Hand-over after my visit to the purchasing office that a group of river and drainage boards share. They buy by open tender and want to put compact loaders on tracks for work on wet banks. They need a triangular rubber track undercarriage with a high drive sprocket: 300 right-hand units a year. The left-hand mirror image is a separate lot.

**Loads and drive**
- A pair carries a 3,500 kg loader moving, 4,000 kg at rest. Tipped on its nose, the loader puts 30 kN from below on one unit's front wheel.
- 4,700 N m rated and 6,100 N m peak at the sprocket, both directions, without the track going slack.
- At least 3 km/h working and 5.5 km/h travelling. The loader gives 70 L/min at 235 bar, 305 peak. The unit must hold when the oil is shut off.
- Ground pressure up to 65 kPa on firm ground, undercarriages included.

**Room**
- Length 2,250 mm, height 1,000 mm, 420 mm outward from the loader's pads. Mass 700 kg, for the depots' hoists.

**Loader's pads**
- Two per side in one vertical plane, each 415 x 325 mm, lower edges 267 mm above ground.
- Bolt patterns are 1,218 mm apart, middle to middle, each middle 180 mm from its pad's outer end.
- Four M16: 135 mm each side of the middle at 302 mm above the lower edge, and 100 mm each side at 24 mm.
- Two 12 mm dowels, 135 mm each side at 57 mm.
- Keep a 205 mm opening clear, 160 mm up.

**Use**
- Silt, standing water and gravel. Wheels should need no greasing between overhauls.
- Depot fitters have hand tools, a hoist and a grease gun, but no press. They must set the track, change it and strip the tensioning gear.

Bids are scored on price and upkeep, so this is a middle-priced product. We are a steel fabrication and machining shop. Our own mill is too short for a complete undercarriage frame.

## Design

Positions are in mm: x to the rear, y outboard from the track's centre plane, z up from the ground.

**1. Loads that size the unit**
- Standing: 4,000 kg puts 19.6 kN on one side. A stone can put all of it under one roller.
- Full pull: 6,100 N m on a 205 mm pitch radius is 29.7 kN. In reverse the tight run wraps the front idler, which takes 29.7 x (1 + cos 16°) = 58 kN. I allow 5 kN more for the slack run.
- Nose down: 30 kN under the front idler. With pads at x -680 and 538 and the idler at -802, the front pad sees 30 x 1,340 / 1,218 = 33 kN.

**2. Track width and footprint**
A 400 mm track would leave 20 mm of the 420 allowed, which the mounting plate alone fills. I take the stock 320 x 86 track with 54 links. Firm contact runs from the first roller to the rear idler, 1,243 mm. With two units of 610 kg, the pressure is 4,720 x 9.81 / (2 x 0.32 x 1.243) = 58 kPa.

**3. Fixed rollers, not bogies**
Bogies would ride more softly, but their rockers need room above the rollers. The recoil springs fill it: their underside and the roller tops are both at z 243. Five fixed rollers of 190 mm stand 238 apart. The front idler holds the tread 18 mm off the ground.

**4. Drive**
- A bought two-speed piston motor with a 37.5:1 planetary hub and spring-applied brake. 38.6 cm³ x 235 bar / 2π x 37.5 gives 5,400 N m before losses, so 4,700 needs 87% efficiency.
- Allowing for leakage, 45 and 80 rpm give 3.5 and 6.2 km/h.
- The sprocket's plane lies between the middles of the hub's two taper bearings, so the pull barely tilts them.
- Twelve M16 screws on a 240 mm circle hold the drive. At 100 kN each and 0.12 friction they hold 17 kN m. The sprocket's nine, on 250 mm, hold 13 kN m.

**5. Two pads and a drive seat that must agree**
Plates machined before welding would be simpler, but welding would pull pads 1,218 mm apart out of plane. Both pad plates and the drive's seat are cut after welding in one clamping. Our mill is too short, so this goes to an outside boring mill. The plates start at 25 mm and finish at 20. A ledge under each plate stands 4 mm out beneath the loader's pad and takes the shear off the bolts.

The frame is a box of 10 mm S355 walls, 160 mm apart inside. Thicker plate goes where force enters: 20 mm for the tower that holds the drive, 40 mm for the thrust bulkhead.

**6. Keeping the track tight in reverse**
- A screw adjuster would seize in silt and give no recoil. A grease cylinder with springs in line does both jobs with the depot's grease gun.
- The springs must not give at 63 kN. Two nested springs hold 1,139 x 48 + 298 x 52 N = 70 kN as fitted, 67 kN at the lower tolerance. After 25 mm of recoil they reach 106 kN.
- The outer bar alone, carrying 106 kN, would see 970 MPa. Sharing the load leaves 760 in the outer spring and 775 in the inner.
- A long-threaded shoulder bolt cages the springs, so they close and open without a press. Turning it against 70 kN takes about 390 N m at 0.15 friction, and a clamp on the round spring guide could slip and hurt the fitter. So four M8 holes in the guide's end face, on a 36 mm circle, take a flat holding bar, which we are to supply with the units; bar and screws aren't in the model yet. Its four 10.9 screws shear at about 1,600 N m, which leaves room for the thread locker's grip.
- The 60 mm plunger turns 106 kN into 375 bar. At the 70 mm seal groove, the 110 mm cylinder of C45 sees about 90 MPa of hoop stress.
- A ball at each end keeps the yoke's play from bending this strut.

**7. A yoke that leaves through the nose**
Taking the tensioner out downward would mean removing rollers. Instead the yoke slides between four bars, and the 150 mm springs pass between them with 3 mm to spare. Idler, yoke and tensioner come out together once the track is off.

The adjuster draws back 60 mm for track fitting and has 20 mm forward for stretch. Fully forward is the worst place for the nose load: the idler overhangs the bars by 247 mm and the arms bear over 217. The upper bars then take 30 x 464 / 217 = 64 kN. The two 20 x 110 arms see 30,000 x 247 / 80,700 = 92 MPa. The upper bars fall away over their first 15 mm, so this load lands behind the start of their welds.

**8. Wheels that need no grease**
Each wheel turns on bronze bushes in oil, closed by metal face seals, which tolerate grit. Flats on the rollers' and rear idler's end collars bear on keys welded to the walls; the front idler's collars sit in the yoke. The M20 bolts therefore mainly clamp. The rollers run on the rubber outside the guide horns, and the rear idler and sprocket run between them.

**9. Carrying the top run**
The sloping hood sheds dirt inboard. A wear-steel rail on its spine catches the sagging track by its cores before the horns reach the hood.

**Making, at 300 a year**
- Frame and yoke plates: laser or plasma cut, some bent, then MAG welded. This needs flat blanks and plain bends.
- Yoke arms: milled round after cutting, so sliding edges and collar seats share one setting.
- Roller halves: forged C45, turned, and welded in pairs at the waist. There are 3,000 a year, enough for dies. Treads are hardened and ground after welding.
- Idlers and sprocket: sand-cast 42CrMo4, machined, hardened and ground. The sprocket's teeth are cast to shape with draft.
- Axles: turned 42CrMo4, hardened and ground. Tensioner parts: turned bar.
- Bought: track, drive, springs, bushes, seals, grease fittings and screws.

**Hoses**
The two M22 working ports sit at z 625, above the rear plate's top edge at 592. Lines come over that edge or through the 205 mm opening. Small ports take case drain and speed pilot. There is no wiring.

**Assembly and service**
1. Weld keys and guide bars to the loose walls, join the walls, close the frame, machine it and paint it.
2. Build the wheels, evacuate them, test for leaks and fill with oil.
3. Bolt in the rollers and rear idler from below.
4. Cage the springs with the guide held by its bar, take the bar off, add the rod and cylinder, join them to the yoke and idler, and slide all this in through the nose.
5. Fit the drive from outboard, then the sprocket.
6. Draw the idler back, lever on the track and pump in grease.

The grease valve sits behind a two-bolt cover in the outboard wall.

**Check against the brief**
- Length 2,010 (2,030 with the idler fully forward), height 880, 380 out from the pads: met. The ledges reach 4 mm under the pads.
- Mass: about 610 kg estimated against 700; to be weighed.
- Ground pressure: 58 kPa moving, met at the estimated mass. At rest with 4,000 kg it is 64 against 65, too close to call: a unit may weigh 635 kg at most. If the scales show more, the frame must be lightened.
- Speeds 3.5 and 6.2 km/h: met on the assumed leakage. This is slow for a track loader, the price of a compact geared drive.
- Torque: not shown yet. 4,700 N m at 235 bar and 6,100 at 305 both need 87% efficiency. The drive's maker must guarantee both figures, or we need a larger motor; efficiency to be tested.
- No slack in reverse: open. The springs hold 67 kN against 63, but 5 of those are my allowance for the slack run. Its pull must be measured at 6,100 N m; if the springs give, they need more preload.
- Standing load: a roller axle sees about 50 MPa with 19.6 kN spread over one roller, and about 90 with all of it on one tread. The mounting brackets are to be load tested.
- Nose load: the arms are sound under lift alone. With 15 kN sideways as well, I estimate 250 MPa at the yoke's cross-plate weld and 307 in the neck of the nose tie, against 345 yield. That tie is thin because rollers, idler and springs all pass close by. To be tested, together with the front bracket, whose bolt pattern has its middle 90 mm ahead of the wall.
- Rear gusset: just under 300 MPa estimated at its radius when the recoil hits its stop. It is narrow there to clear sprocket and horns; to be tested.
- Holding with oil shut off: the brake closes by spring; slope to be tested.
- Pads: bolts, dowels and opening match.
- Service without a press: the bolt closes and frees the springs. Once the rod is unscrewed, the bar on the spring guide's end face keeps the guide from turning. Before release the bar must be drawn and the job tried with hand tools. Track fitting with 60 mm of draw-back is to be tried.
- Wheel life in silt: to be tested.
- Price: not costed.

design.py (build123d, millimetres) builds the pieces and their assembly, and ends with product, the parts list, where each made piece names the folder of its shop programs. Its other words: bodies: what moves as one, the first standing still; joins: how the copies of a body hold; joints: a tree, each at 0 in the pose drawn; stops: copies that meet at the end of a range; couples: gears, screws, belts and cables; followers: pushed along until they touch; rolls: how it runs on the floor; springs: their two ends; order: each copy with the way it comes from, and how far; show: about six seconds of the product at work; stands: false if it is held, hung or bolted down; mounted: what a wall, door or bench holds; along: threaded on before the wire is fixed; part_of: the larger machine; carries: the load of its use; yearly: how many are made in a year; spec: the ratings, loads, sizes and flows of such a product; drives: what moves each axis; tools: tool points with their payload. Part 1 of 3:

FILE: design.py
"""Right-hand high-drive rubber track unit for a compact track loader. x points to the rear, y outboard."""
from functools import cache
from math import acos, atan2, ceil, cos, degrees, dist, hypot, pi, radians, sin, tan

from build123d import *


# ---- Track, stock size 320 x 86 x 54. Heights count outward from the steel cords.
TRACK_W, PITCH, LINKS = 320, 86, 54
LUG_TOP, LUG_ROOT, RUN_FACE = 35, 13, -20
SHOULDER, RIB_PITCH, RIBS = 20, 9.5, 13
GAP_W, GAP_TAPER, NOTCH_Y, RECESS_Y = 54, 24, 84, 34
FLUTE_PITCH, FLUTE_W = 8, 1.6
MARK_PITCH, MARK_W, MARK_L = 6, 1.2, 24
HORN_Y, HORN_H = 21, 38
BAR_R, BAR_H, WING_Y = -RUN_FACE, 30, 135  # a core's bar is round about the cord line
CORD_Y, CORD_W, CORD_T = 40, 80, 3
CREST_CORE = 78  # angle of the core that lies behind the sprocket's crest

# ---- Wheel centres (x, z)
RUN_Z = LUG_TOP - RUN_FACE
TEETH = 15
PITCH_R = TEETH * PITCH / (2 * pi)
SPROCKET = (525, 638)
REAR_D, FRONT_D, ROLLER_D = 320, 360, 190
REAR = (757, RUN_Z + REAR_D / 2)
FRONT = (-802, 253)
ROLLER_PITCH = 238
SINK = 2  # of the rollers into the rubber
ROLLERS = [(-486 + k * ROLLER_PITCH, RUN_Z + ROLLER_D / 2 - SINK) for k in range(5)]

# ---- Frame
INNER, WALL = 80, 10
OUTER = INNER + WALL
NOSE_X, TAIL_X, TAIL_Z = -590, 724, 460
INBOARD_SILL, OUTBOARD_SILL, TAB_Z = 140, 165, 121
AXLE_HOLE, M16_CLEAR, M8_CLEAR, M6_CLEAR = 22, 17.5, 9, 6.6
PLATE, BEND_R = 8, 12
ROOF_Z, ROOF_SLOPE, ROOF_DROP, RAMP_X, RAMP_ANGLE, ROOF_END = 395, 15, 74, 180, 40, 785
SEAM_X, SEAM_GAP, RELIEF_W, SLOT_X, SLOT_W = 50, 1, 8, 620, 60
CAP_T, CAP_R, CAP_X, CAP_Z = 6, BEND_R + WALL, -320, 185
HOOD_T, HOOD_X, HOOD_Z, HOOD_END = 6, 83, 591, 295
HOOD_RISE, FRONT_FACET_SLOPE, REAR_FACET_SLOPE = 15.4, 23, 34
SPINE_Z, SPINE_LIP = 400, 18
NOSE_PLATE_X, NOSE_PLATE_TIP = -440, (-380, -24)
RAIL_L, RAIL_H, RAIL_W, RAIL_RAMP = 400, 30, 20, 100
WINDOW, WINDOW_W, WINDOW_H, COVER_SCREWS = (35, 308), 70, 90, 120
NIPPLE, NIPPLE_D = (-535, 300), 8
TOWER_T, TOWER_R, TOWER_FOOT = 20, 150, 385
NOTCH_R, GUSSET_LEAN, GUSSET_TOP, GUSSET_PITCH = 142, 12, 640, 90
REAR_GUSSET_T, REAR_GUSSET_BEND_R, REAR_GUSSET_BEND_Z, HAUNCH_Z, HAUNCH_R = 12, 24, 500, (440, 474), 30
GUARD_X, GUARD_ANGLE, GUARD_Y = 303, 45, -170
IDLER_GUARD_Z, IDLER_GUARD_L, IDLER_GUARD_SLOPE = 424, 88, 55
BRACKET_Z, FRONT_BRACKET_X, BRACKET_WEB_X, BRACKET_TOE = 269, -850, -515, -425
DRAIN_D, DRAIN_PITCH = 25, 220
TIE_X = [ROLLERS[k][0] + ROLLER_PITCH / 2 for k in (0, 3)]
TIE_Z, TIE_TOP, NOSE_TIE_X, NOSE_TIE_Z, NOSE_TIE_T, NOSE_TIE_RELIEF = 175, 235, -559, 234, 25, 2
KEY_L, KEY_H, KEY_T = 60, 20, 6
SLIDE_W, SLIDE_T, SLIDE_BEVEL, CORNER_BEVEL, SLIDE_PLAY, NOSE_END_X, NOSE_END_T = 25, 12, 5, 7, 1.5, NOSE_X + 6, 20
UPPER_SLIDE_L, LOWER_SLIDE_L, SLIDE_MITRE, SLIDE_RAMP_L, SLIDE_RAMP_H, PACK_ROOM = 300, 580, 55, 15, 1.5, 4

# ---- Mounting plates; holes count from the pattern's middle and the lower edge
MOUNT_W, MOUNT_H, MOUNT_T, MOUNT_CORNER = 415, 325, 20, 45
MOUNT_Y, MOUNT_Z, MOUNT_MIDDLE, MOUNT_X = -220, 267, 180, (-680, 538)
OPENING_D, OPENING_Z = 205, 160
MOUNT_TAPS = [(-135, 302), (135, 302), (-100, 24), (100, 24)]
MOUNT_DOWELS = [(-135, 57), (135, 57)]
CLIP_TAP = (195, 291)
LEDGE_W, LEDGE_T, LEDGE_LIP, LEDGE_PITCH = 24, 6, 4, 170

# ---- Travel drive; heights along its axis are y
FRAME_PILOT, FRAME_PCD, FRAME_SCREWS = 200, 240, 12
FLANGE_D, DRIVE_SEAT_D, DRIVE_SEAT_DEPTH = 270, 276, 2
FRAME_FACE = -OUTER - DRIVE_SEAT_DEPTH
HUB_PILOT, HUB_PCD, HUB_BOLTS, HUB_FACE = 212, 250, 9, -9
DRUM_D, DRUM_END, LID_T, LID_PCD = 210, 130, 14, 198
MODULE, RING, SUNS, PLANETS, PLANET_COUNTS = 2.5, 72, (12, 16), (30, 28), (3, 4)
STAGE_Y, STAGE_W = (98, 49), (20, 34)
RACE_D, PLANET_BORES, POST_D, POST_TIGHT, POST_ENVELOPE_D = (19.8, 35), (26, 40), 28, 0.02, 127.6
SHAFT_SEAL_D, SHAFT_SEAL_Y, SHAFT_SEAL_W = 40, 38, 7  # housing to DIN 3760
ORBITS = [MODULE * (s + p) / 2 for s, p in zip(SUNS, PLANETS)]
RATIO = (1 + RING / SUNS[0]) * (1 + RING / SUNS[1]) - 1
FIRST_PLANET_RATIO = (1 + RING / SUNS[1]) * RING / PLANETS[0]
PISTONS, PISTON_D, PISTON_PCD, SWASH, SWASH_Y, SPLINES = 9, 16, 62, 19, -8, 10
BALL_D, SLIPPER_D, SLIPPER_H, SOLE_T, SOCKET_D, RETAINER_T, PIVOT_R = 12, 20, 9, 3, 15, 2.5, 19
SECOND_SWASH, SWASH_BACK, ROCKER_D, ROCKERS = 11, 22, 14, [(-32, -20), (32, -20)]
CONTROL_D, CONTROL_L, CONTROL_AT = 18, 18, (0, 38)
BLOCK_D, BLOCK_FACE, LUGS, LOBE_D = 88, -34, 6, 8
BRAKE_Y, BRAKE_DISC, BRAKE_PLATES, BRAKE_D = -72, 1.5, 7, 128
BRAKE_BORES, BRAKE_STEP = (138, 150), -99
BRAKE_SEAL_Y, BRAKE_CORD, BRAKE_GROOVE_H, BRAKE_GROOVE_W = (-95, -103.2), 2, 1.6, 2.7
MOTOR_BACK, VALVE_FACE = -112, -172
PORTS = [(-27, 13), (27, 13)]

# ---- Sprocket
SPROCKET_W, CAST_WEB, WEB_R, TIP_R, TIP_ROUND, DRAFT = 30, 12, 146, 213, 8, 1.5
SEAT_R, FLANK = BAR_R + 1, 20
ROOT_R, SPROCKET_BORE = PITCH_R + RUN_FACE - 0.1, HUB_PILOT + 0.2

# ---- Inside of rollers and idlers; depths count from the axle's end
JOURNAL_D, SEAT_D, SEAT_L = 45, 40, 32.7
COLLAR_TIGHT, BUSH_TIGHT, JOURNAL_PLAY = 0.06, 0.08, 0.22  # 0.15 of play is left once the bush is pressed in
REAR_KEY_LEAN, FRONT_FLAT_LEAN, PIN_D, PIN_L, PIN_AT, PIN_DEPTH = 58, 120, 6, 32, 6.5, 5
COLLAR_D, COLLAR_L, COLLAR_FLAT, COLLAR_NOSE_D = 96, 22, 30, 58
SEAL_D, SEAL_DEPTH, SEAL_AT, SEAL_LIP, SEAL_RAMP = 82, 9, 23, 0.5, 10
BUSH_D, BUSH_L, BUSH_FLANGE_D, BUSH_FLANGE_T, BUSH_AT = 53, 32, 61, 3, 33
RECESS_D, HUB_END, CHAMBER_D, CHAMBER_L = 100, 10, 60, 9
REGISTER_D, REGISTER_L, REGISTER_PLAY, OIL_ROOM_D, OIL_ROOM_L, OIL_GROOVES = 72, 4, 0.06, 92, 26, 3
ORING_AT, ORING_GROOVE_D, ORING_GROOVE_W = 15, 35.2, 4
AXLE_THREAD, AXLE_DRILL, PLUG_AT, PLUG_THREAD, PLUG_DRILL, OIL_D = 38, 44, 46, 59, 63, 5
WAIST_D, TREAD_Y, HUB_D, WEB_HOLE_R, WEB_HOLES = 94, 46, 124, 95, 6

# ---- Yoke and tensioner, along x at the height TENSION_Z. The tensioner is laid out from its valve, which faces the window.
TENSION_Z, ARM_H, ARM_T, SIDE_PLAY, CHEEK_T = 318, 110, 20, 2, 12
FORK = INNER - SIDE_PLAY / 2
ARM_INSIDE = FORK - ARM_T
DECK_X, DECK_T, DECK_DROP = -650, 6, 6
CROSS_X, CROSS_T, THRUST_T, FORK_SEAT_D, ARM_LEAD = -612, 20, 40, COLLAR_D + 0.4, 4
RECOIL, ADJUST, RESERVE = 25, 60, 20
# Two nested springs give 70 kN (67 at least) as fitted and 106 kN at the stop; the drive's peak pull in reverse puts 58 to 63 kN on the idler
WIRE, SPRING_D, COILS, SPRING_L, PRELOAD = 32, 150, 5.5, 260, 48
INNER_WIRE, INNER_SPRING_D, INNER_COILS, INNER_PRELOAD = 17, 82, 10, 52
DEAD_COILS, GROUND_OFF, BAR_OVER = 1.5, 0.3, 0.2  # of both springs: closed turns, turns ground away, and the bar's upper tolerance
SPIGOT_D, SPIGOT_L, SPIGOT_PLAY, DISC_T, BOSS_D, BOSS_L, STEM_D, NOSE_L = 62, 16, 0.2, 12, 84, 14, 46, 20
HEAD_AF, HEAD_L, SHAFT_D, SHAFT_PLAY, STUD_D, SHAFT_STUD_L, ROD_STUD_L = 50, 18, 35, 0.3, 24, 80, 32
GUIDE_HEAD_D, GUIDE_HEAD_L, GUIDE_PROUD, GUIDE_SEAT_D, GUIDE_TIGHT = 58, 8, 0.5, 48, 0.06
ROD_D, ROD_PLAY, GLAND_D, BORE_D, CYLINDER_D, CYLINDER_L, FLOOR_T = 60, 0.1, 60.3, 61.5, 110, 160, 16
VALVE_X, VALVE_AT, VALVE_THREAD, VALVE_SEAT = WINDOW[0] + 20, 39, 10, 16
# The tensioner is a strut with a ball at each end, so neither the yoke's play nor the welds' scatter can bend it
END_BALL_R, SOCKET_PLAY, SOCKET_MOUTH_D, ROCK_GAP = 16, 0.1, 35, 4
FRONT_BALL_DEPTH, FRONT_SOCKET_LEAD, REAR_BALL_DEPTH, REAR_SOCKET_LEAD, KEEPER_AT, KEEPER_W, NECK_D = 14, 1, 5, 4, 6.5, 9, 28
THRUST_CAP_D, BULKHEAD_T, BULKHEAD_Z, BULKHEAD_TOP = 78, 40, 255, 355
CLOCK_AT, CLOCK_D, CLOCK_L, CLOCK_DEPTH, CLOCK_HOLE = (-42, 0), 10, 28, 15, 14
CYLINDER_X, BORE_L = VALVE_X - VALVE_AT, CYLINDER_L - FLOOR_T
BULKHEAD_X = CYLINDER_X + CYLINDER_L + ROCK_GAP
ROD_X, ROD_L = CYLINDER_X - ADJUST - 1, BORE_L + 1
REACTION_X = ROD_X - GUIDE_PROUD - DISC_T
SPRING_X, INNER_SPRING_L = REACTION_X - SPRING_L, SPRING_L - 2 * BOSS_L
BLOCK_X, BLOCK_L = SPRING_X - DISC_T - SPIGOT_L, SPIGOT_L + DISC_T + BOSS_L + NOSE_L
SHAFT_L = BLOCK_L + RECOIL
GUIDE_X = BLOCK_X + SHAFT_L
GUIDE_L = ROD_X - GUIDE_X
THRUST_CAP_X, THRUST_CAP_BORE_L = SPRING_X - DISC_T, SPIGOT_L + HEAD_L + RECOIL + 2
THRUST_CAP_L = THRUST_CAP_BORE_L + FLOOR_T
THRUST_X, ARM_END = THRUST_CAP_X - THRUST_CAP_L - ROCK_GAP - THRUST_T, THRUST_CAP_X - ROCK_GAP

BASE = (Align.CENTER, Align.CENTER, Align.MIN)


# ======== Helpers

def sind(a):
    return sin(radians(a))


def cosd(a):
    return cos(radians(a))


def tand(a):
    return tan(radians(a))


def polar(r, a, centre=(0, 0)):
    return centre[0] + r * cosd(a), centre[1] + r * sind(a)


def outline(*corners):
    """A face through corners (x, y), or (x, y, radius) where the corner is rounded."""
    with BuildSketch(mode=Mode.PRIVATE) as face:
        with BuildLine():
            Polyline(*[c[:2] for c in corners], close=True)
        make_face()
        for x, y, radius in [c for c in corners if len(c) == 3]:
            fillet(face.vertices().sort_by_distance((x, y, 0))[0], radius)
    return face.sketch


def plate(sketch, thickness):
    with BuildPart() as part:
        extrude(sketch, thickness, dir=(0, 0, 1))
    return part.part


def turned(*corners):
    """A solid of revolution about z through corners (radius, z)."""
    with BuildPart(mode=Mode.PRIVATE) as part:
        revolve(Plane.XZ * outline(*corners), Axis.Z)
    return part.part


def ring(inside, outside, start, end):
    return turned((inside / 2, start), (outside / 2, start), (outside / 2, end), (inside / 2, end))


def drilled(d, depth):
    """The room of a blind hole down from z = 0, with the drill's point."""
    return turned((0, 0), (d / 2, 0), (d / 2, -depth), (0, -depth - d / 2 / tand(70)))


def opened(d, length, core, depth):
    """The room of a blind hole down from z = 0 that is drilled to core, then tapped or reamed to d."""
    return turned((0, 0), (d / 2, 0), (d / 2, -length), (core / 2, -length), (core / 2, -depth), (0, -depth - core / 2 / tand(70)))


def tapped(d, pitch, thread, depth):
    return opened(d, thread, d - pitch, depth)


def mirrored(half):
    """Corners (radius, z) of one side, followed by those of the other."""
    return half + [(c[0], -c[1], *c[2:]) for c in reversed(half) if c[1]]


def bend_k(radius, thickness):
    return 0.43 if radius <= 3 * thickness else 0.5


def allowance(angle, radius, thickness):
    return radians(abs(angle)) * (radius + bend_k(radius, thickness) * thickness)


def setback(angle, radius, thickness):
    """From a bend's end to the sharp corner of the sheet's underside."""
    return (radius + thickness * (angle > 0)) * tand(abs(angle) / 2)


def bend_zone(corner, angle, radius, thickness):
    """Where a bend starts and ends in the flat, and where its sharp corner lies for the next leg."""
    start = corner - setback(angle, radius, thickness)
    end = start + allowance(angle, radius, thickness)
    return start, end, end - setback(angle, radius, thickness)


def folded(flat, thickness, radius, bends):
    """The flat blank bent across x at each (start, end, angle); a positive angle folds up."""
    def strip(a, b):
        return (flat & outline((a, -2000), (b, -2000), (b, 2000), (a, 2000))).faces()
    place, last, solids = Location(), -2000, []
    for start, end, angle in bends:
        solids += [place * Solid.extrude(face, (0, 0, thickness)) for face in strip(last, start)]
        axis = Axis((start, 0, thickness + radius if angle > 0 else -radius), (0, -1 if angle > 0 else 1, 0))
        for face in strip(start, end):
            low, high = face.bounding_box().min.Y, face.bounding_box().max.Y
            section = Plane.YZ.offset(start) * outline((low, 0), (high, 0), (high, thickness), (low, thickness))
            solids.append(place * Solid.revolve(section.face(), abs(angle), axis))
        place = place * Pos(axis.position) * Rot(0, -angle, 0) * Pos(-axis.position) * Pos(start - end, 0, 0)
        last = end
    solids += [place * Solid.extrude(face, (0, 0, thickness)) for face in strip(last, 2000)]
    with BuildPart() as part:
        for solid in solids:
            add(solid)
    return part.part


def upright(y):
    """Place of a plate drawn in (x, z), whose thickness runs inboard from y."""
    return Pos(0, y, 0) * Rot(90, 0, 0)


def across(x):
    """Place of a plate drawn in (y, z), whose thickness runs to the rear from x."""
    return Plane.YZ.offset(x).location


def on_axle(centre, y=0, side=1):
    """Place of a round piece on a wheel's axis, its z outboard (side 1) or inboard."""
    return Pos(centre[0], y, centre[1]) * Rot(-90, 0, 0) * Rot(0, 90 - 90 * side, 0)


def on_tensioner(x):
    return Pos(0, 0, TENSION_Z) * across(x)


# ======== Track

@cache
def cord_line():
    """The loop of the cords round idlers, first roller and sprocket, and how far along it the crest's core lies."""
    wheels = [(FRONT, FRONT_D / 2 - RUN_FACE), (ROLLERS[0], ROLLER_D / 2 - SINK - RUN_FACE), (REAR, REAR_D / 2 - RUN_FACE), (SPROCKET, PITCH_R)]
    runs = list(zip(wheels, wheels[1:] + wheels[:1]))
    facing = [degrees(atan2(b[1] - a[1], b[0] - a[0]) - acos((ra - rb) / dist(a, b))) for (a, ra), (b, rb) in runs]
    edges = []
    for ((a, ra), (b, rb)), start, end in zip(runs, facing, facing[1:] + facing[:1]):
        wrap = (end - start) % 360
        edges += [Edge.make_line(polar(ra, start, a), polar(rb, start, b)), Edge.make_three_point_arc(*[polar(rb, start + k * wrap / 2, b) for k in range(3)])]
    return [Plane.XZ * e for e in edges], sum(e.length for e in edges[:5]) + radians(CREST_CORE - facing[2]) * PITCH_R


def cord_stretch(start, end):
    """The pieces of the cord line between two links, counted from the crest."""
    edges, first = cord_line()
    loop = sum(e.length for e in edges)
    low = (first + start * loop / LINKS) % loop
    high, found = low + (end - start) * loop / LINKS, []
    for edge in edges * 2:
        if high > 1e-6 and low < edge.length - 1e-6:
            found.append(edge.trim(max(low / edge.length, 0), min(high / edge.length, 1)))
        low, high = low - edge.length, high - edge.length
    return found


def station(link):
    """Place on the cord line: x along the track, y inboard, z outward."""
    edge = cord_stretch(link, link + 1)[0]
    way = edge % 0
    return Plane(edge @ 0, x_dir=way, z_dir=(way.Z, 0, -way.X)).location


def swept(section, edges):
    """The section (y, height) carried along a stretch of the cord line."""
    with BuildPart(mode=Mode.PRIVATE) as part:
        sweep(Plane(edges[0] @ 0, x_dir=(0, -1, 0), z_dir=edges[0] % 0) * section, Wire(edges))
    return part.part


def core():
    """A forged core: the round-nosed bar that the sprocket pushes, two guide horns, and a wing in the rubber to each side."""
    with BuildPart(mode=Mode.PRIVATE) as part:
        with BuildSketch(Plane.XZ):
            Circle(BAR_R)
            with Locations((0, RUN_FACE)):
                Rectangle(3 * BAR_R, 2 * BAR_H, mode=Mode.INTERSECT)
        extrude(amount=HORN_Y + 2, both=True)
        with BuildSketch(Plane.XY.offset(RUN_FACE + 3)):
            with GridLocations(0, 2 * HORN_Y + 24, 1, 2):
                Rectangle(34, 23)
        extrude(amount=-HORN_H - 3, taper=9)
        with BuildSketch(Plane.YZ):
            for side in (1, -1):
                add(outline(*[(side * y, h) for y, h in ((HORN_Y + 1, RUN_FACE + 3.5), (48, RUN_FACE + 3.5), (80, -9), (WING_Y, -4), (WING_Y, 0), (HORN_Y + 1, 0))]))
        extrude(amount=15, both=True)
    return part.part


@cache
def make_track_skeleton():
    """The cores on their two bands of steel cord."""
    with BuildSketch() as band:
        Rectangle(CORD_W, CORD_T)
    one = core()
    with BuildPart() as part:
        add([station(k) * one for k in range(LINKS)])
        add([swept(Pos(side * (CORD_Y + CORD_W / 2), 0) * band.sketch, cord_line()[0]) for side in (1, -1)])
    return part.part


@cache
def tread_pit(y_from, y_to):
    """A gap between tread blocks, which narrows to a hollow floor."""
    with BuildPart(mode=Mode.PRIVATE) as part:
        with BuildSketch(Plane.XY.offset(LUG_TOP + 2)):
            with Locations((0, (y_from + y_to) / 2)):
                RectangleRounded(GAP_W, y_to - y_from, 22)
        extrude(amount=LUG_ROOT - LUG_TOP + 3, taper=GAP_TAPER)
        extrude(part.faces().sort_by(Axis.Z)[0], amount=8, taper=2 * GAP_TAPER)
    return part.part


@cache
def flutes():
    edge, top = TRACK_W / 2, TRACK_W / 2 - SHOULDER
    with BuildPart(mode=Mode.PRIVATE) as part:
        with BuildSketch(*[Plane.YZ.offset(n * FLUTE_PITCH) for n in (-1, 0, 1)]):
            add(outline((edge + 2, LUG_ROOT + 1.5), (edge - 4.5, LUG_ROOT + 1.5), (top - 3.5, LUG_TOP + 1.5), (top, LUG_TOP + 5)))
        extrude(amount=FLUTE_W / 2, both=True)
    return part.part


def tread_block(link):
    """A ribbed C over two cores, open toward the track's edge. The blocks change sides at each link."""
    edge, top, side = TRACK_W / 2, TRACK_W / 2 - SHOULDER, 1 if link % 2 else -1
    corners = [(edge - 0.5, LUG_ROOT - 0.5), (top, LUG_TOP)]
    for k in range(RIBS):
        y = top - 8 - k * RIB_PITCH
        corners += [(y + 2, LUG_TOP), (y, LUG_TOP - 2.5), (y - 2, LUG_TOP)]
    corners += [(10, LUG_TOP), (2, LUG_ROOT - 0.5)]
    block = swept(outline(*[(side * y, h) for y, h in corners]), cord_stretch(link - 0.45, link + 1.45))

    def at(offset):
        return station(link + offset) * Rot(0, 0, 90 - 90 * side)
    gap, notch, recess = tread_pit(-40, edge + 40), tread_pit(NOTCH_Y, edge + 40), tread_pit(-40, RECESS_Y)
    return block.cut(at(-0.5) * gap, at(1.5) * gap, at(0.5) * notch, at(0.5) * recess, at(0) * flutes(), at(1) * flutes())


def edge_marks():
    """Three fine grooves round each edge of the carcass."""
    edge = TRACK_W / 2
    half = [(edge + 1, LUG_ROOT + 4), (edge - 1.5, -5), (edge - MARK_L, -10), (edge + 1, -10)]
    with BuildPart(mode=Mode.PRIVATE) as part:
        with BuildSketch(*[Plane.YZ.offset(n * MARK_PITCH) for n in (-1, 0, 1)]):
            add([outline(*[(side * y, h) for y, h in half]) for side in (1, -1)])
        extrude(amount=MARK_W / 2, both=True)
    return part.part


def make_track():
    edge = TRACK_W / 2
    half = [(HORN_Y - 4, TIP_R - PITCH_R + 1), (HORN_Y, RUN_FACE + 5), (HORN_Y + 5, RUN_FACE), (72, RUN_FACE), (84, -13), (edge - 4, -8), (edge, -4), (edge, LUG_ROOT)]
    marks = edge_marks()
    with BuildPart() as part:
        add(swept(outline(*half, *[(-y, h) for y, h in reversed(half)]), cord_line()[0]))
        add([station(k) * marks for k in range(LINKS)], mode=Mode.SUBTRACT)
        add(make_track_skeleton(), mode=Mode.SUBTRACT)
        with Locations(*[station(k + 0.5) * Pos(0, 0, LUG_ROOT) for k in range(LINKS)]):  # mud falls out between the cores
            Box(20, 9, 20, mode=Mode.SUBTRACT)
        add([tread_block(k) for k in range(LINKS)])
    return part.part


# ======== Frame: S355 plate, MAG welded
# Walls and yoke are welded over dummy axles 0.5 too long, and the axle bolts draw them in; they are drawn closed

def roof_top(y, low=False):
    """Height of the roof's upper face."""
    return ROOF_Z + (INNER - y) * tand(ROOF_SLOPE) - low * ROOF_DROP / cosd(ROOF_SLOPE)


def front_facet_z(x, y):
    return HOOD_Z + (x - HOOD_X) * tand(HOOD_RISE) + (y + OUTER) * tand(FRONT_FACET_SLOPE)


def rear_facet_z(y):
    return HOOD_Z + (y + OUTER) * tand(REAR_FACET_SLOPE)


CREASE_X = HOOD_X + OUTER * (tand(REAR_FACET_SLOPE) - tand(FRONT_FACET_SLOPE)) / tand(HOOD_RISE)
RAMP_END = RAMP_X + ROOF_DROP / tand(RAMP_ANGLE)
MOUNT_BACK = MOUNT_Y + MOUNT_T
REAR_BRACKET_X = MOUNT_X[1] + MOUNT_MIDDLE
SLIDE_FLOOR, SLIDE_CEILING = [TENSION_Z + up * (ARM_H + SLIDE_PLAY) / 2 for up in (-1, 1)]
SPINE_NOSE, SPINE_TOP = front_facet_z(NOSE_X, 0) + SPINE_LIP + 2, rear_facet_z(0) + SPINE_LIP
SPINE_RISE = degrees(atan2(SPINE_TOP - SPINE_NOSE, CREASE_X - NOSE_X))


def sill(z):
    """The walls' lower edge from front to rear, with a tab at each roller."""
    foot = 14 + (z - TAB_Z)
    return [c for x, _ in ROLLERS for c in ((x - foot, z, 12), (x - 14, TAB_Z, 14), (x + 14, TAB_Z, 14), (x + foot, z, 12))]


def lean_x(z):
    """The tower's rear edge."""
    return TAIL_X - (z - TAIL_Z) * tand(GUSSET_LEAN)


def make_inboard_wall():
    with BuildSketch() as wall:
        add(outline((NOSE_X, 190, 20), (NOSE_X + 35, INBOARD_SILL, 20), *sill(INBOARD_SILL),
                    (727, INBOARD_SILL, 30), (826, 260, 26), (TAIL_X, TAIL_Z), (lean_x(GUSSET_TOP), GUSSET_TOP), (SPROCKET[0], GUSSET_TOP),
                    (SPROCKET[0], HOOD_Z), (HOOD_X, HOOD_Z), (NOSE_X, front_facet_z(NOSE_X, -OUTER))))
        with Locations(SPROCKET):
            Circle(NOTCH_R, mode=Mode.SUBTRACT)
        with Locations(*ROLLERS, REAR):
            Circle(AXLE_HOLE / 2, mode=Mode.SUBTRACT)
        with Locations(NIPPLE):
            Circle(NIPPLE_D / 2, mode=Mode.SUBTRACT)  # M8 x 1
    return plate(wall.sketch, WALL)


FOLD = 90 - ROOF_SLOPE
FOLD_START, FOLD_END, FOLD_CORNER = bend_zone(roof_top(OUTER), FOLD, BEND_R, WALL)


def wall_flange():
    """Ahead of the seam the outboard wall is bent over to the spine, and is the roof there. This is the flange in the flat."""
    top = FOLD_CORNER + (OUTER - PLATE - WALL * sind(ROOF_SLOPE)) / cosd(ROOF_SLOPE)
    return outline((NOSE_X, FOLD_START), (SEAM_X, FOLD_START), (SEAM_X, top), (NOSE_X, top))


def outboard_wall_side():
    low, relief = roof_top(INNER, True), FOLD_START - WALL / 2
    with BuildSketch() as wall:
        add(outline((NOSE_X, 215, 20), (NOSE_X + 25, OUTBOARD_SILL, 12), *sill(OUTBOARD_SILL), (765, OUTBOARD_SILL, 50), (810, 235, 20), (810, 290, 20),
                    (ROOF_END, low), (RAMP_END, low, 12), (RAMP_X, ROOF_Z, 20), (SEAM_X + RELIEF_W, ROOF_Z), (SEAM_X + RELIEF_W, relief, 3), (SEAM_X, relief, 3),
                    (SEAM_X, FOLD_START), (NOSE_X, FOLD_START)))
        with Locations(*ROLLERS, REAR):
            Circle(AXLE_HOLE / 2, mode=Mode.SUBTRACT)
        with Locations(NIPPLE):
            Circle(NIPPLE_D / 2, mode=Mode.SUBTRACT)  # M8 x 1
        with Locations(WINDOW):
            RectangleRounded(WINDOW_W, WINDOW_H, 8, mode=Mode.SUBTRACT)
            with GridLocations(0, COVER_SCREWS, 1, 2):
                Circle(4, mode=Mode.SUBTRACT)  # M8
    return wall.sketch


def make_outboard_wall():
    flange = folded(wall_flange().rotate(Axis.Z, -90), WALL, BEND_R, [(FOLD_START, FOLD_END, FOLD)])
    with BuildPart() as part:
        extrude(outboard_wall_side(), WALL, dir=(0, 0, 1))
        add(flange, rotation=(0, 0, 90))
    return part.part


ROOF_PLACE = Pos(0, INNER, ROOF_Z) * Rot(-ROOF_SLOPE, 0, 0) * Pos(0, 0, -PLATE)


def roof_blank():
    """From the seam it runs high over the cylinder, down a ramp, then low under the sprocket, with a slot for the rear idler."""
    shift, slip = PLATE * tand(RAMP_ANGLE / 2), ROOF_DROP * tand(ROOF_SLOPE)
    a, b, corner = bend_zone(RAMP_X - shift, -RAMP_ANGLE, BEND_R, PLATE)
    c, d, corner = bend_zone(corner + ROOF_DROP / sind(RAMP_ANGLE), RAMP_ANGLE, BEND_R, PLATE)
    rear = corner - (RAMP_END - shift)

    def v(y):
        return (y - INNER) / cosd(ROOF_SLOPE) + PLATE * tand(ROOF_SLOPE) + slip
    spine, slot, wall = v(PLATE), (v(-SLOT_W / 2), v(SLOT_W / 2)), v(-INNER)
    wide, r = rear + HOOD_END - PLATE, SLOT_W / 2
    flat = outline((SEAM_X + SEAM_GAP, 0), (b, 0), (c, slip - 1.4), (d, slip - 1.4), (d + 20, slip), (rear + ROOF_END, slip), (rear + ROOF_END, slot[1], 10),
                   (rear + SLOT_X, slot[1], r), (rear + SLOT_X, slot[0], r), (rear + TAIL_X, slot[0]), (rear + TAIL_X, wall), (wide, wall),
                   (wide, v(-2.2)), (wide + PLATE + 0.5, v(-2.2)), (wide + PLATE + 0.5, spine),
                   (c, spine), (b, spine - slip + 1.4), (a, spine - slip + 1.4), (a - 20, spine - slip), (SEAM_X + SEAM_GAP, spine - slip))
    return flat, PLATE, BEND_R, [(a, b, -RAMP_ANGLE), (c, d, RAMP_ANGLE)]


def make_roof():
    return folded(*roof_blank())


def nose_cap_blank():
    """A doubler round the wall's bend, plug welded through its slot. The flat's x is the height."""
    angle = -FOLD
    a, b, corner = bend_zone(roof_top(OUTER), angle, CAP_R, CAP_T)
    end = corner + (OUTER - PLATE) / cosd(ROOF_SLOPE)
    with BuildSketch() as flat:
        add(outline((CAP_Z, NOSE_X + 16), (215, NOSE_X, 20), (end, NOSE_X), (end, CAP_X), (CAP_Z, CAP_X, 8)))
        with Locations((305, NOSE_X + 115)):
            RectangleRounded(54, 155, 20, mode=Mode.SUBTRACT)
    return flat.sketch, CAP_T, CAP_R, [(a, b, angle)]


def make_nose_cap():
    return folded(*nose_cap_blank())


def make_spine():
    foot = roof_top(PLATE, True) - 20
    return plate(outline((NOSE_X, SPINE_Z), (RAMP_X - 5, SPINE_Z, 12), (RAMP_END - 5, foot), (HOOD_END, foot), (HOOD_END, SPINE_TOP, 10), (CREASE_X, SPINE_TOP, 40),
                         (NOSE_X, SPINE_NOSE)), PLATE)


def make_slide_rail():
    """Stands on the spine between the horns. The sagging top run rides on it by its cores, which keeps the horns off the hood."""
    return plate(outline((0, 0), (RAIL_L, 0), (RAIL_L, 5), (RAIL_L - RAIL_RAMP, RAIL_H, 200), (RAIL_RAMP, RAIL_H, 200), (0, 5)), RAIL_W)


FRONT_FACET = Plane((HOOD_X, -OUTER, HOOD_Z), x_dir=(1, 0, tand(HOOD_RISE)), z_dir=(-tand(HOOD_RISE), -tand(FRONT_FACET_SLOPE), 1))
REAR_FACET = Plane((HOOD_X, -OUTER, HOOD_Z), x_dir=(1, 0, 0), z_dir=(0, -tand(REAR_FACET_SLOPE), 1))


def on_front_facet(*corners):
    return outline(*[tuple(FRONT_FACET.to_local_coords(Vector(x, y, front_facet_z(x, y))))[:2] for x, y in corners])


def make_front_facet():
    return plate(on_front_facet((NOSE_X, -OUTER), (HOOD_X, -OUTER), (CREASE_X, 0), (NOSE_X, 0)), HOOD_T)


def make_nose_plate():
    """Doubler on the hood's nose. Its inner edge runs clear of the horns until the hood has fallen away from them."""
    inner = [(NOSE_PLATE_TIP[0] - 130, -55), (NOSE_X, -55)]
    return plate(on_front_facet((NOSE_X, 12 - OUTER), (NOSE_PLATE_X, 12 - OUTER), NOSE_PLATE_TIP, *inner), PLATE)


def make_rear_facet():
    slope = OUTER / cosd(REAR_FACET_SLOPE)
    return plate(outline((0, 0), (HOOD_END - HOOD_X, 0), (HOOD_END - HOOD_X, slope), (CREASE_X - HOOD_X, slope)), HOOD_T)


def make_hood_end():
    return plate(outline((-INNER, roof_top(-INNER, True)), (0, roof_top(0, True)), (0, rear_facet_z(0)), (-INNER, rear_facet_z(-INNER))), PLATE)


def ball_socket(depth, lead):
    """The room of a socket down from z = 0 for one of the tensioner's balls, whose middle lies at depth. The mouth is wider, to let it rock."""
    r, mouth, middle = END_BALL_R + SOCKET_PLAY, SOCKET_MOUTH_D / 2, SOCKET_PLAY - depth
    with BuildPart(mode=Mode.PRIVATE) as room:
        with Locations((0, 0, middle)):
            Sphere(r, arc_size2=0, align=None)
        add(turned((0, 0), (mouth + lead, 0), (mouth, -lead), (mouth, middle), (0, middle)))
    return room.part


def make_bulkhead():
    """Takes the tensioner's thrust in a greased socket. The cylinder's pin lies loose in the hole, and keeps the valve at the window."""
    low, top = BULKHEAD_Z - TENSION_Z, BULKHEAD_TOP - TENSION_Z
    with BuildPart() as part:
        extrude(outline((-INNER, low), (INNER, low), (INNER, top - 10), (INNER - 35, top), (-INNER, top)), BULKHEAD_T, dir=(0, 0, 1))
        add(ball_socket(REAR_BALL_DEPTH, REAR_SOCKET_LEAD), rotation=(180, 0, 0), mode=Mode.SUBTRACT)
        with Locations(CLOCK_AT):
            Hole(CLOCK_HOLE / 2)
    return part.part


def make_tie_plate():
    return plate(outline((-INNER, TIE_Z), (INNER, TIE_Z), (INNER, TIE_TOP), (-INNER, TIE_TOP)), WALL)


def guide_section():
    """A lower guide bar on the outboard wall, its sliding face at 0. It is welded right through from both bevels while the wall lies flat, and ground flush on that face."""
    inner, toe = INNER - SLIDE_W, INNER - SLIDE_BEVEL
    return [(inner, 0), (toe, 0), (INNER, -SLIDE_BEVEL), (INNER, SLIDE_BEVEL - SLIDE_T), (toe, -SLIDE_T), (inner, -SLIDE_T)]


def make_lower_guide_plate():
    """The yoke slides in four bars, between which the springs pass in and out through the nose. The lower two carry them on their way. Both ends
    are mitred, so on either wall the bar clears the idler when that is drawn back."""
    inner, mitre = INNER - SLIDE_W, SLIDE_W * tand(SLIDE_MITRE)
    with BuildPart() as part:
        extrude(outline(*guide_section()), LOWER_SLIDE_L, dir=(0, 0, 1))
        with BuildSketch(Plane.XZ):
            add(outline((INNER, 0), (INNER, LOWER_SLIDE_L), (inner, LOWER_SLIDE_L - mitre), (inner, mitre)))
        extrude(amount=SLIDE_T, both=True, mode=Mode.INTERSECT)
    return part.part


def upper_guide(section, back):
    """Its sliding face falls away at the nose, so the yoke bears behind the start of the welds. back is the side of the face on which the bar lies."""
    with BuildPart() as part:
        extrude(outline(*section), UPPER_SLIDE_L, dir=(0, 0, 1))
        with BuildSketch(Plane.YZ):
            add(outline((0, 0), (back * SLIDE_RAMP_H, 0), (0, SLIDE_RAMP_L)))
        extrude(amount=INNER, dir=(1, 0, 0), mode=Mode.SUBTRACT)
    return part.part


def make_upper_guide_plate():
    return upper_guide(guide_section(), -1)


def corner_guide_section():
    """It lies in the outboard wall's bend, and its back bears on the flange all along. It is welded in the bevel, and by a 12 mm fillet to the flange."""
    inner, heel = INNER - SLIDE_W, polar(BEND_R, FOLD, (INNER - BEND_R, FOLD_START - SLIDE_CEILING))
    ridge = heel[0] + heel[1] - CORNER_BEVEL
    return [(inner, 0), (ridge - CORNER_BEVEL, 0), (ridge, CORNER_BEVEL), heel, (inner, heel[1] + (heel[0] - inner) * tand(ROOF_SLOPE))]


def make_corner_guide():
    return upper_guide(corner_guide_section(), 1)


def make_nose_end():
    """Closes the hood in front, and backs the inboard guide bar where the yoke bears on it."""
    hood = [(y, front_facet_z(NOSE_END_X, y)) for y in (0, -INNER)]
    with BuildSketch() as end:
        add(outline((-INNER, SLIDE_CEILING + SLIDE_T), (0, SLIDE_CEILING + SLIDE_T), *hood))
        with Locations((0, TENSION_Z)):
            Circle(SPRING_D / 2 + PACK_ROOM, mode=Mode.SUBTRACT)
    return plate(end.sketch, NOSE_END_T)


def make_nose_tie():
    """Holds the walls and the lower bars together under the springs' way, between the drawn-back idler and the first roller's treads."""
    bar, keel, under = INNER - SLIDE_W, TREAD_Y - 1, SLIDE_FLOOR - SLIDE_T
    half = [(bar, SLIDE_FLOOR), (bar, under), (INNER - 3, under), (INNER, under - 3), (INNER, NOSE_TIE_Z), (keel, NOSE_TIE_Z, 8), (keel - 8, NOSE_TIE_Z - 20, 10)]
    with BuildSketch() as tie:
        add(outline(*half, *[(-y, *rest) for y, *rest in reversed(half)]))
        with Locations((0, TENSION_Z - PACK_ROOM / 2)):
            Circle(SPRING_D / 2 + PACK_ROOM / 2, mode=Mode.SUBTRACT)
        with Locations((0, under + NOSE_TIE_RELIEF / 2)), GridLocations(2 * bar + NOSE_TIE_RELIEF, 0, 2, 1):  # room for the bars' corners
            Circle(NOSE_TIE_RELIEF, mode=Mode.SUBTRACT)
    return plate(tie.sketch, NOSE_TIE_T)


def make_grease_nipple():
    """DIN 71412 A. Its grease spreads between wall and arm to the guide bars."""
    with BuildPart() as part:
        add(turned((1, -5.5), (NIPPLE_D / 2, -5.5), (NIPPLE_D / 2, 0), (2.4, 0), (2.4, 5.5), (3.25, 7.5), (2, 9.5), (1, 9.5)))
        with BuildSketch():
            RegularPolygon(4.5, 6, major_radius=False)
            Circle(1, mode=Mode.SUBTRACT)
        extrude(amount=3)
    return part.part


def make_axle_key():
    with BuildPart() as part:
        Box(KEY_L, KEY_H, KEY_T)
    return part.part


KNEE = (GUARD_X + PLATE, SPROCKET[1] - (SPROCKET[0] - GUARD_X - PLATE) * tand(GUARD_ANGLE) + TOWER_R / cosd(GUARD_ANGLE))


def make_tower():
    """Its seat, bore and screw circle are those of the travel drive. A boring mill cuts them after welding, from the drive's side."""
    front, back = polar(TOWER_R, 90 + GUARD_ANGLE, SPROCKET), polar(TOWER_R, GUSSET_LEAN + 25, SPROCKET)
    side, foot = REAR_BRACKET_X - PLATE - 0.5, TAIL_Z - 2
    with BuildPart() as part:
        with BuildSketch() as sketch:
            with BuildLine():
                Polyline((KNEE[0], foot), KNEE, front)
                RadiusArc(front, back, TOWER_R)
                Polyline(back, (lean_x(670), 670), (lean_x(foot + 5), foot + 5), (side, foot + 5), (side, foot - 20))
                ThreePointArc((side, foot - 20), (SPROCKET[0], TOWER_FOOT), (KNEE[0], foot))
            make_face()
            fillet(sketch.vertices().sort_by_distance((*KNEE, 0))[0], BEND_R)
            fillet(sketch.vertices().sort_by_distance((lean_x(670), 670, 0))[0], 80)
        extrude(amount=TOWER_T, dir=(0, 0, 1))
        with Locations(Pos(*SPROCKET, 0) * Rot(180, 0, 0)):
            CounterBoreHole(FRAME_PILOT / 2, DRIVE_SEAT_D / 2, DRIVE_SEAT_DEPTH)
            with PolarLocations(FRAME_PCD / 2, FRAME_SCREWS):
                Hole(M16_CLEAR / 2)
        chamfer(part.edges().filter_by(GeomType.CIRCLE).filter_by(lambda e: abs(e.radius - FRAME_PILOT / 2) < 0.01).sort_by(Axis.Z)[0], 1)
    return part.part


def guard_blank():
    """The rear bracket's front side, which runs on round the motor. The flat's x is the height."""
    a, b, corner = bend_zone(KNEE[1], -GUARD_ANGLE, BEND_R, PLATE)
    end = corner + (SPROCKET[0] - KNEE[0] - TOWER_R * sind(GUARD_ANGLE)) / cosd(GUARD_ANGLE)
    flat = outline((BRACKET_Z, -OUTER), (end, -OUTER), (end, -OUTER - TOWER_T - 2), (b + 10, GUARD_Y), (570, GUARD_Y, 20), (535, MOUNT_BACK), (BRACKET_Z, MOUNT_BACK))
    return flat, PLATE, BEND_R, [(a, b, -GUARD_ANGLE)]


def make_guard():
    return folded(*guard_blank())


def rear_bracket_blank():
    """Floor and rear side. The floor has a drain on each side of the rib."""
    a, b, corner = bend_zone(REAR_BRACKET_X, 90, BEND_R, PLATE)
    low, high = corner + TAIL_Z + 2 - BRACKET_Z, corner + 560 - BRACKET_Z
    with BuildSketch() as flat:
        add(outline((KNEE[0], MOUNT_BACK), (high, MOUNT_BACK), (high, MOUNT_BACK + 15), (low, -OUTER - TOWER_T - 5), (low, -OUTER), (KNEE[0], -OUTER)))
        with Locations((SPROCKET[0], (MOUNT_BACK - OUTER) / 2)), GridLocations(DRAIN_PITCH, 0, 2, 1):
            Circle(DRAIN_D / 2, mode=Mode.SUBTRACT)
    return flat.sketch, PLATE, BEND_R, [(a, b, 90)]


def make_rear_bracket():
    return folded(*rear_bracket_blank())


def front_bracket_blank():
    """Front side and floor. The floor meets the wall beside the lower guide plate and spreads into a toe; ahead of the wall it leaves
    room for the idler's bolt. The flat's x runs down the front side and along the floor."""
    a, b, corner = bend_zone(0, 90, 2 * WALL, WALL)
    top, shift, clear = BRACKET_Z - 390, corner - FRONT_BRACKET_X, -OUTER - 30
    floor = [(BRACKET_TOE - 25, MOUNT_BACK), (BRACKET_TOE - 25, -OUTER - 50, 60), (BRACKET_TOE, -OUTER - 8), (BRACKET_TOE, -OUTER), (NOSE_X, -OUTER), (NOSE_X - 130, clear, 60)]
    flat = outline((top, MOUNT_BACK), *[(x + shift, *rest) for x, *rest in floor], (a - 20, clear), (top, MOUNT_BACK + 25))
    return flat, WALL, 2 * WALL, [(a, b, 90)]


def make_front_bracket():
    return folded(*front_bracket_blank())


def make_bracket_web():
    """The front bracket's rear side, backed by both guide plates."""
    floor = BRACKET_Z + WALL
    return plate(outline((MOUNT_BACK, floor), (-OUTER, floor), (-OUTER, 420), (MOUNT_BACK + 20, 500), (MOUNT_BACK, 500)), WALL)


def make_bracket_rib():
    floor = BRACKET_Z + PLATE
    return plate(outline((MOUNT_BACK, floor), (-OUTER, floor), (-OUTER, floor + 45), (MOUNT_BACK, floor + 35)), PLATE)


def make_gusset():
    return plate(outline((-INNER, roof_top(-INNER, True)), (15, roof_top(15, True)), (15, roof_top(15, True) + 15), (-66, 480), (-INNER, 480)), WALL)

def rear_gusset_blank():
    """Straddles the rear idler, carries the outboard wall's tail, and leans forward with the tower's edge. The flat's x is the height."""
    a, b, corner = bend_zone(REAR_GUSSET_BEND_Z, GUSSET_LEAN, REAR_GUSSET_BEND_R, REAR_GUSSET_T)
    end, gate, neck = corner + (GUSSET_TOP - REAR_GUSSET_BEND_Z) / cosd(GUSSET_LEAN), SLOT_W / 2 + 4, -26
    feet = [(roof_top(y, True), y) for y in (-INNER, -gate, gate, INNER)]
    haunch = [(HAUNCH_Z[0], INNER, 10), (HAUNCH_Z[1], neck, HAUNCH_R)]
    flat = outline(*feet[:2], (392, -gate, 15), (392, gate, 15), *feet[2:], *haunch, (b + 5, neck), (end, 8 - INNER), (end, -INNER))
    return flat, REAR_GUSSET_T, REAR_GUSSET_BEND_R, [(a, b, GUSSET_LEAN)]


def make_rear_gusset():
    return folded(*rear_gusset_blank())


def make_idler_guard():
    """A fender behind the rear gusset, which sheds what falls from the sprocket past the rear idler. It slopes with the track, clear of the horns."""
    return plate(outline((0, -35), (40, -15, 12), (52, 27, 12), (IDLER_GUARD_L, 45, 12), (IDLER_GUARD_L, INNER, 12), (0, INNER)), HOOD_T)


def ledge_screws(hand):
    middle = hand * (MOUNT_W / 2 - MOUNT_MIDDLE)
    return [middle + k * LEDGE_PITCH for k in (-1, 0, 1)]


def mount_outline(hand, foot=0):
    """hand is 1 if the rounded corner lies toward the rear."""
    near, far = -hand * MOUNT_MIDDLE, hand * (MOUNT_W - MOUNT_MIDDLE)
    return outline((near, foot), (far, foot), (far, MOUNT_H, MOUNT_CORNER), (near, MOUNT_H))


def mount_plate(hand):
    """A boring mill cuts face, lower edge and holes of both plates after welding, in the same clamping of the frame as the tower."""
    with BuildPart() as part:
        extrude(mount_outline(hand), MOUNT_T, dir=(0, 0, 1))
        for places, d in (([(0, OPENING_Z)], OPENING_D), (MOUNT_TAPS, 16), (MOUNT_DOWELS, 12), ([CLIP_TAP], 8)):
            with Locations(*[(hand * x, z, MOUNT_T) for x, z in places]):
                Hole(d / 2)
        with Locations(*[Pos(x, 0, MOUNT_T / 2) * Rot(90, 0, 0) for x in ledge_screws(hand)]):
            add(tapped(10, 1.5, 18, 24), mode=Mode.SUBTRACT)
    return part.part


def make_front_mount():
    return mount_plate(1)


def make_rear_mount():
    return mount_plate(-1)


def make_ledge():
    """Its lip stands under the loader's pad and takes the shear off the bolts."""
    with BuildSketch() as strip:
        with Locations((0, (LEDGE_W - MOUNT_T) / 2 - LEDGE_LIP)):
            RectangleRounded(MOUNT_W, LEDGE_W, 2)
        with GridLocations(LEDGE_PITCH, 0, 3, 1):
            Circle(5.25, mode=Mode.SUBTRACT)
    return plate(strip.sketch, LEDGE_T)


def make_service_cover():
    with BuildSketch() as cover:
        RectangleRounded(WINDOW_W + 30, COVER_SCREWS + 28, 14)
        with GridLocations(0, COVER_SCREWS, 1, 2):
            Circle(M8_CLEAR / 2, mode=Mode.SUBTRACT)
    return plate(cover.sketch, 3)


# ======== Rollers and idlers

def seal_seat():
    """The standard housing of a 64 x 82 metal face seal, from its floor over the ramp to the retaining lip, as (radius, distance
    from the lapped faces)."""
    r, floor = SEAL_D / 2, SEAL_DEPTH + 1
    return [(r + SEAL_LIP - (floor - 3) * tand(SEAL_RAMP), floor, 1), (r + SEAL_LIP, 3), (r, 2.2), (r, 1.5), (r + 0.5, 1)]


def hub_bore(end, face):
    """One side of a wheel's bore from the middle out to the hub's face, for an axle that ends at z = end."""
    seat, cup = end - BUSH_AT - BUSH_FLANGE_T, end - BUSH_AT
    return [(BUSH_D / 2, seat - 0.5), (BUSH_D / 2 + 0.5, seat), (BUSH_FLANGE_D / 2 + 1, seat), (BUSH_FLANGE_D / 2 + 1, cup),
            *[(r, end - SEAL_AT - depth, *radius) for r, depth, *radius in seal_seat()], (RECESS_D / 2, cup + SEAL_DEPTH, 1), (RECESS_D / 2, face)]


def roller_outside(butt):
    """From the outer face over the tread to the welding bevel at the waist; the halves meet at z = butt."""
    face, r = INNER - HUB_END, ROLLER_D / 2
    return [(r - 35, face), (r - 27, face - 5, 6), (r - 18, face - 5, 6), (r - 10, face), (r - 2, face), (r, face - 2), (r, TREAD_Y + 3), (r - 3, TREAD_Y),
            (WAIST_D / 2 + 6, TREAD_Y - 2, 6), (WAIST_D / 2, TREAD_Y - 8, 6), (WAIST_D / 2, butt + 4), (WAIST_D / 2 - 6, butt)]


def roller_bore():
    """From the oil chamber at the waist outward."""
    return [(CHAMBER_D / 2, CHAMBER_L), (BUSH_D / 2, CHAMBER_L + 3), *hub_bore(INNER, INNER - HUB_END)]


def roller_recess():
    """From the butt face to the oil chamber."""
    r, butt, floor = REGISTER_D / 2, -REGISTER_L / 2, REGISTER_L / 2 + 0.5
    return [(r + 0.5, butt), (r, butt + 0.5), (r, floor), (CHAMBER_D / 2, floor)]


def roller_spigot():
    r, butt, tip = (REGISTER_D - REGISTER_PLAY) / 2, REGISTER_L / 2, -REGISTER_L / 2
    return [(r, butt, 0.5), (r, tip + 0.5), (r - 0.5, tip), (CHAMBER_D / 2, tip)]


def roller_half(register):
    return turned(*roller_bore(), *roller_outside(register[0][1]), *register)


def make_roller_half():
    return roller_half(roller_recess())


def make_roller_spigot_half():
    """Its spigot centres it in the other half for welding."""
    return roller_half(roller_spigot())


def rear_idler_outside():
    r = REAR_D / 2
    return [(HUB_D / 2, INNER - HUB_END), (HUB_D / 2 + 3, 11, 12), (r - 34, 9, 8), (r - 26, 17, 4), (r - 0.5, 17, 4), (r, 0)]


def front_idler_outside():
    """Hub, web and drum, then over one tread and through the horns' groove to the middle flange."""
    r, side = FRONT_D / 2, ARM_INSIDE - 3
    return [(HUB_D / 2, ARM_INSIDE - 1), (HUB_D / 2 + 3, 9, 12), (r - 62, 9, 12), (r - 58, side - 2, 4), (r - 26, side - 2, 6), (r - 20, side, 6), (r, side, 3),
            (r, TREAD_Y, 3), (r - 43, TREAD_Y - 5, 6), (r - 43, 17, 6), (r, 13, 4)]


def oil_room():
    """Cored between an idler's bushes; it holds 110 cm3 round the axle."""
    return [(OIL_ROOM_D / 2, OIL_ROOM_L / 2 - 2, 8), (BUSH_D / 2, OIL_ROOM_L / 2)]


def idler(outside, end):
    with BuildPart() as part:
        add(turned(*mirrored(oil_room() + hub_bore(end, outside[0][1]) + outside)))
        with PolarLocations(WEB_HOLE_R, WEB_HOLES):  # holes for the mill's hold-down screws
            Hole(M6_CLEAR / 2)
    return part.part


def make_rear_idler():
    return idler(rear_idler_outside(), INNER)


def make_front_idler():
    return idler(front_idler_outside(), FORK)


def axle_outside(end):
    """One half, from the end over the collar's seat to the journal."""
    r, journal, groove = (SEAT_D + COLLAR_TIGHT) / 2, (JOURNAL_D - JOURNAL_PLAY) / 2, end - ORING_AT
    return [(r - 1, end), (r, end - 2), (r, groove + ORING_GROOVE_W / 2), (ORING_GROOVE_D / 2, groove + ORING_GROOVE_W / 2), (ORING_GROOVE_D / 2, groove - ORING_GROOVE_W / 2),
            (r, groove - ORING_GROOVE_W / 2), (r, end - SEAT_L), (journal - 0.5, end - SEAT_L), (journal, end - SEAT_L - 0.5)]


def axle(end):
    """The two pin holes lie in line, and set the collars' flats parallel."""
    with BuildPart() as part:
        add(turned(*mirrored([(0, end)] + axle_outside(end))))
        with Locations(Pos(0, 0, end), Pos(0, 0, -end) * Rot(180, 0, 0)):
            add(tapped(20, 2.5, AXLE_THREAD, AXLE_DRILL), mode=Mode.SUBTRACT)
        with Locations((0, 0, end)):  # oil way with its plug
            add(tapped(10, 1.5, PLUG_THREAD, PLUG_DRILL), mode=Mode.SUBTRACT)
            add(drilled(OIL_D, end), mode=Mode.SUBTRACT)
        Cylinder(2, JOURNAL_D, rotation=(0, 90, 0), mode=Mode.SUBTRACT)
        with Locations(*[Pos(0, SEAT_D / 2 + 1, side * (end - PIN_AT)) * Rot(-90, 0, 0) for side in (1, -1)]):
            add(drilled(PIN_D, PIN_DEPTH + 1), mode=Mode.SUBTRACT)
    return part.part


def make_axle():
    return axle(INNER)


def make_idler_axle():
    return axle(FORK)


def collar_outside():
    r = COLLAR_D / 2
    return [(r - 1, 0), (r, -1), (r, -COLLAR_L)]


def collar_bore():
    r = SEAT_D / 2
    return [(r + 0.8, -SEAT_L), (r, 2 - SEAT_L), (r, 0)]


def collar_seat():
    """From the lip to the floor."""
    return [(r, depth - SEAL_AT, *radius) for r, depth, *radius in reversed(seal_seat())]


def make_collar():
    """z = 0 is the axle's end. The flat bears on a key of the frame; in the yoke the rim bears in the arm's seat."""
    r, nose, floor = COLLAR_D / 2, COLLAR_NOSE_D / 2, SEAL_DEPTH - COLLAR_L
    with BuildPart() as part:
        add(turned(*collar_outside(), *collar_seat(), (nose, floor), (nose, -SEAT_L), *collar_bore()))
        with Locations((0, -COLLAR_FLAT, 0)):
            Box(COLLAR_D, r, KEY_T + 0.5, align=(Align.CENTER, Align.MAX, Align.MAX), mode=Mode.SUBTRACT)
        with Locations((0, 0, -PIN_AT)):
            Cylinder(PIN_D / 2, r + 1, rotation=(-90, 0, 0), align=BASE, mode=Mode.SUBTRACT)
    return part.part


def make_collar_pin():
    r = PIN_D / 2
    return turned((r - 1.2, 0), (r - 0.5, 0), (r, 1.2), (r, PIN_L - 1.2), (r - 0.5, PIN_L), (r - 1.2, PIN_L))  # its slit is closed


def make_bush():
    """Grooves lead the oil along the bore and over the thrust face to the seal."""
    with BuildPart() as part:
        add(turned((JOURNAL_D / 2, 0), (BUSH_FLANGE_D / 2, 0), (BUSH_FLANGE_D / 2, -BUSH_FLANGE_T), ((BUSH_D + BUSH_TIGHT) / 2, -BUSH_FLANGE_T),
                   ((BUSH_D + BUSH_TIGHT) / 2, 1 - BUSH_L), (BUSH_D / 2 - 0.5, -BUSH_L), (JOURNAL_D / 2, -BUSH_L)))
        with PolarLocations(JOURNAL_D / 2, OIL_GROOVES):
            Box(2, 4, 2 * BUSH_L, mode=Mode.SUBTRACT)
            Box(BUSH_FLANGE_D - JOURNAL_D + 1, 4, 2, mode=Mode.SUBTRACT)
    return part.part


def make_face_seal():
    """One lapped ring of a face seal, with the ramp for its loading ring; the lapped face is z = 0."""
    r = SEAL_D / 2
    return turned((r - 9, 0), (r - 2, 0), (r - 2, 2), (r - 4.5, 2.5), (r - 6.1, 9), (r - 9, 9))


def make_loading_ring():
    """Wedged between the ramps of ring and seat, it presses the lapped faces together and rolls to follow the wheel's float."""
    with BuildPart() as part:
        with Locations((0, 0, 6.3)):
            Torus(SEAL_D / 2 - 2.75, 3.3)
    return part.part


def make_o_ring(bore):
    with BuildPart() as part:
        Torus(bore / 2 + 1.5, 1.5)
    return part.part


# ======== Sprocket

def sprocket_outline():
    """Teeth for the 86 mm pitch; a seat lies on x. It takes the core's bar with 1 mm of play, and each tooth passes on a quarter of the pull to the next."""
    with BuildSketch(mode=Mode.PRIVATE) as teeth:
        Circle(TIP_R)
        with PolarLocations(0, TEETH):
            apex = ROOT_R + SEAT_R - SEAT_R / sind(FLANK)
            add(outline((apex, 0, SEAT_R), (apex + 90, -90 * tand(FLANK)), (apex + 90, 90 * tand(FLANK))), mode=Mode.SUBTRACT)
        fillet(teeth.vertices().filter_by(lambda v: hypot(v.X, v.Y) > TIP_R - 0.01), TIP_ROUND)
    return teeth.sketch


def toothed_disc():
    """Rim and web as cast."""
    rim = SPROCKET_W / 2
    with BuildPart(mode=Mode.PRIVATE) as part:
        extrude(sprocket_outline(), rim, both=True, taper=DRAFT)
        for turn in (0, 180):
            add(turned((0, CAST_WEB), (WEB_R + 3, CAST_WEB, 4), (WEB_R + 8, rim), (0, rim)), rotation=(turn, 0, 0), mode=Mode.SUBTRACT)
    return part.part


def make_sprocket():
    """Bore and bolt circle are those of the drive's hub."""
    with BuildPart() as part:
        add(toothed_disc())
        with Locations(Pos(0, 0, -HUB_FACE), Pos(0, 0, HUB_FACE) * Rot(180, 0, 0)):
            Cylinder(WEB_R, SPROCKET_W, align=BASE, mode=Mode.SUBTRACT)
        Hole(SPROCKET_BORE / 2)
        with PolarLocations(HUB_PCD / 2, HUB_BOLTS):
            Hole(M16_CLEAR / 2)
    return part.part


# ======== Yoke and tensioner

ARM_TOP, ARM_L = TENSION_Z + ARM_H / 2 - FRONT[1], ARM_END - FRONT[0]
ARM_SCREWS = [(x, ARM_TOP - ARM_H / 2) for x in (70, 280, ARM_L - 20)]
CROSS_TOP, CROSS_FOOT = ARM_H / 2 - DECK_DROP - DECK_T, 2 - ARM_H / 2


def arm_outline():
    """Drawn about the idler's axle."""
    foot, seat = ARM_TOP - ARM_H, FORK_SEAT_D / 2
    with BuildSketch() as arm:
        add(outline((ARM_L, ARM_TOP - ARM_LEAD), (ARM_L - ARM_LEAD, ARM_TOP), (95, ARM_TOP, 30), (-25, 65, 8), (-25, seat, 3), (0, seat), (30, -30), (30, -46, 3),
                    (68, -46, 20), (135, foot, 20), (ARM_L - ARM_LEAD, foot), (ARM_L, foot + ARM_LEAD)))
        Circle(seat, mode=Mode.SUBTRACT)
    return arm.sketch


def make_yoke_arm():
    """The collar lies in its seat, which takes the track's pull and the ground's load off the bolt."""
    with BuildPart() as part:
        extrude(arm_outline(), ARM_T, dir=(0, 0, 1))
        with Locations(*ARM_SCREWS):  # holes for the mill's hold-down screws, hidden by cheek and nose
            Hole(M6_CLEAR / 2)
    return part.part
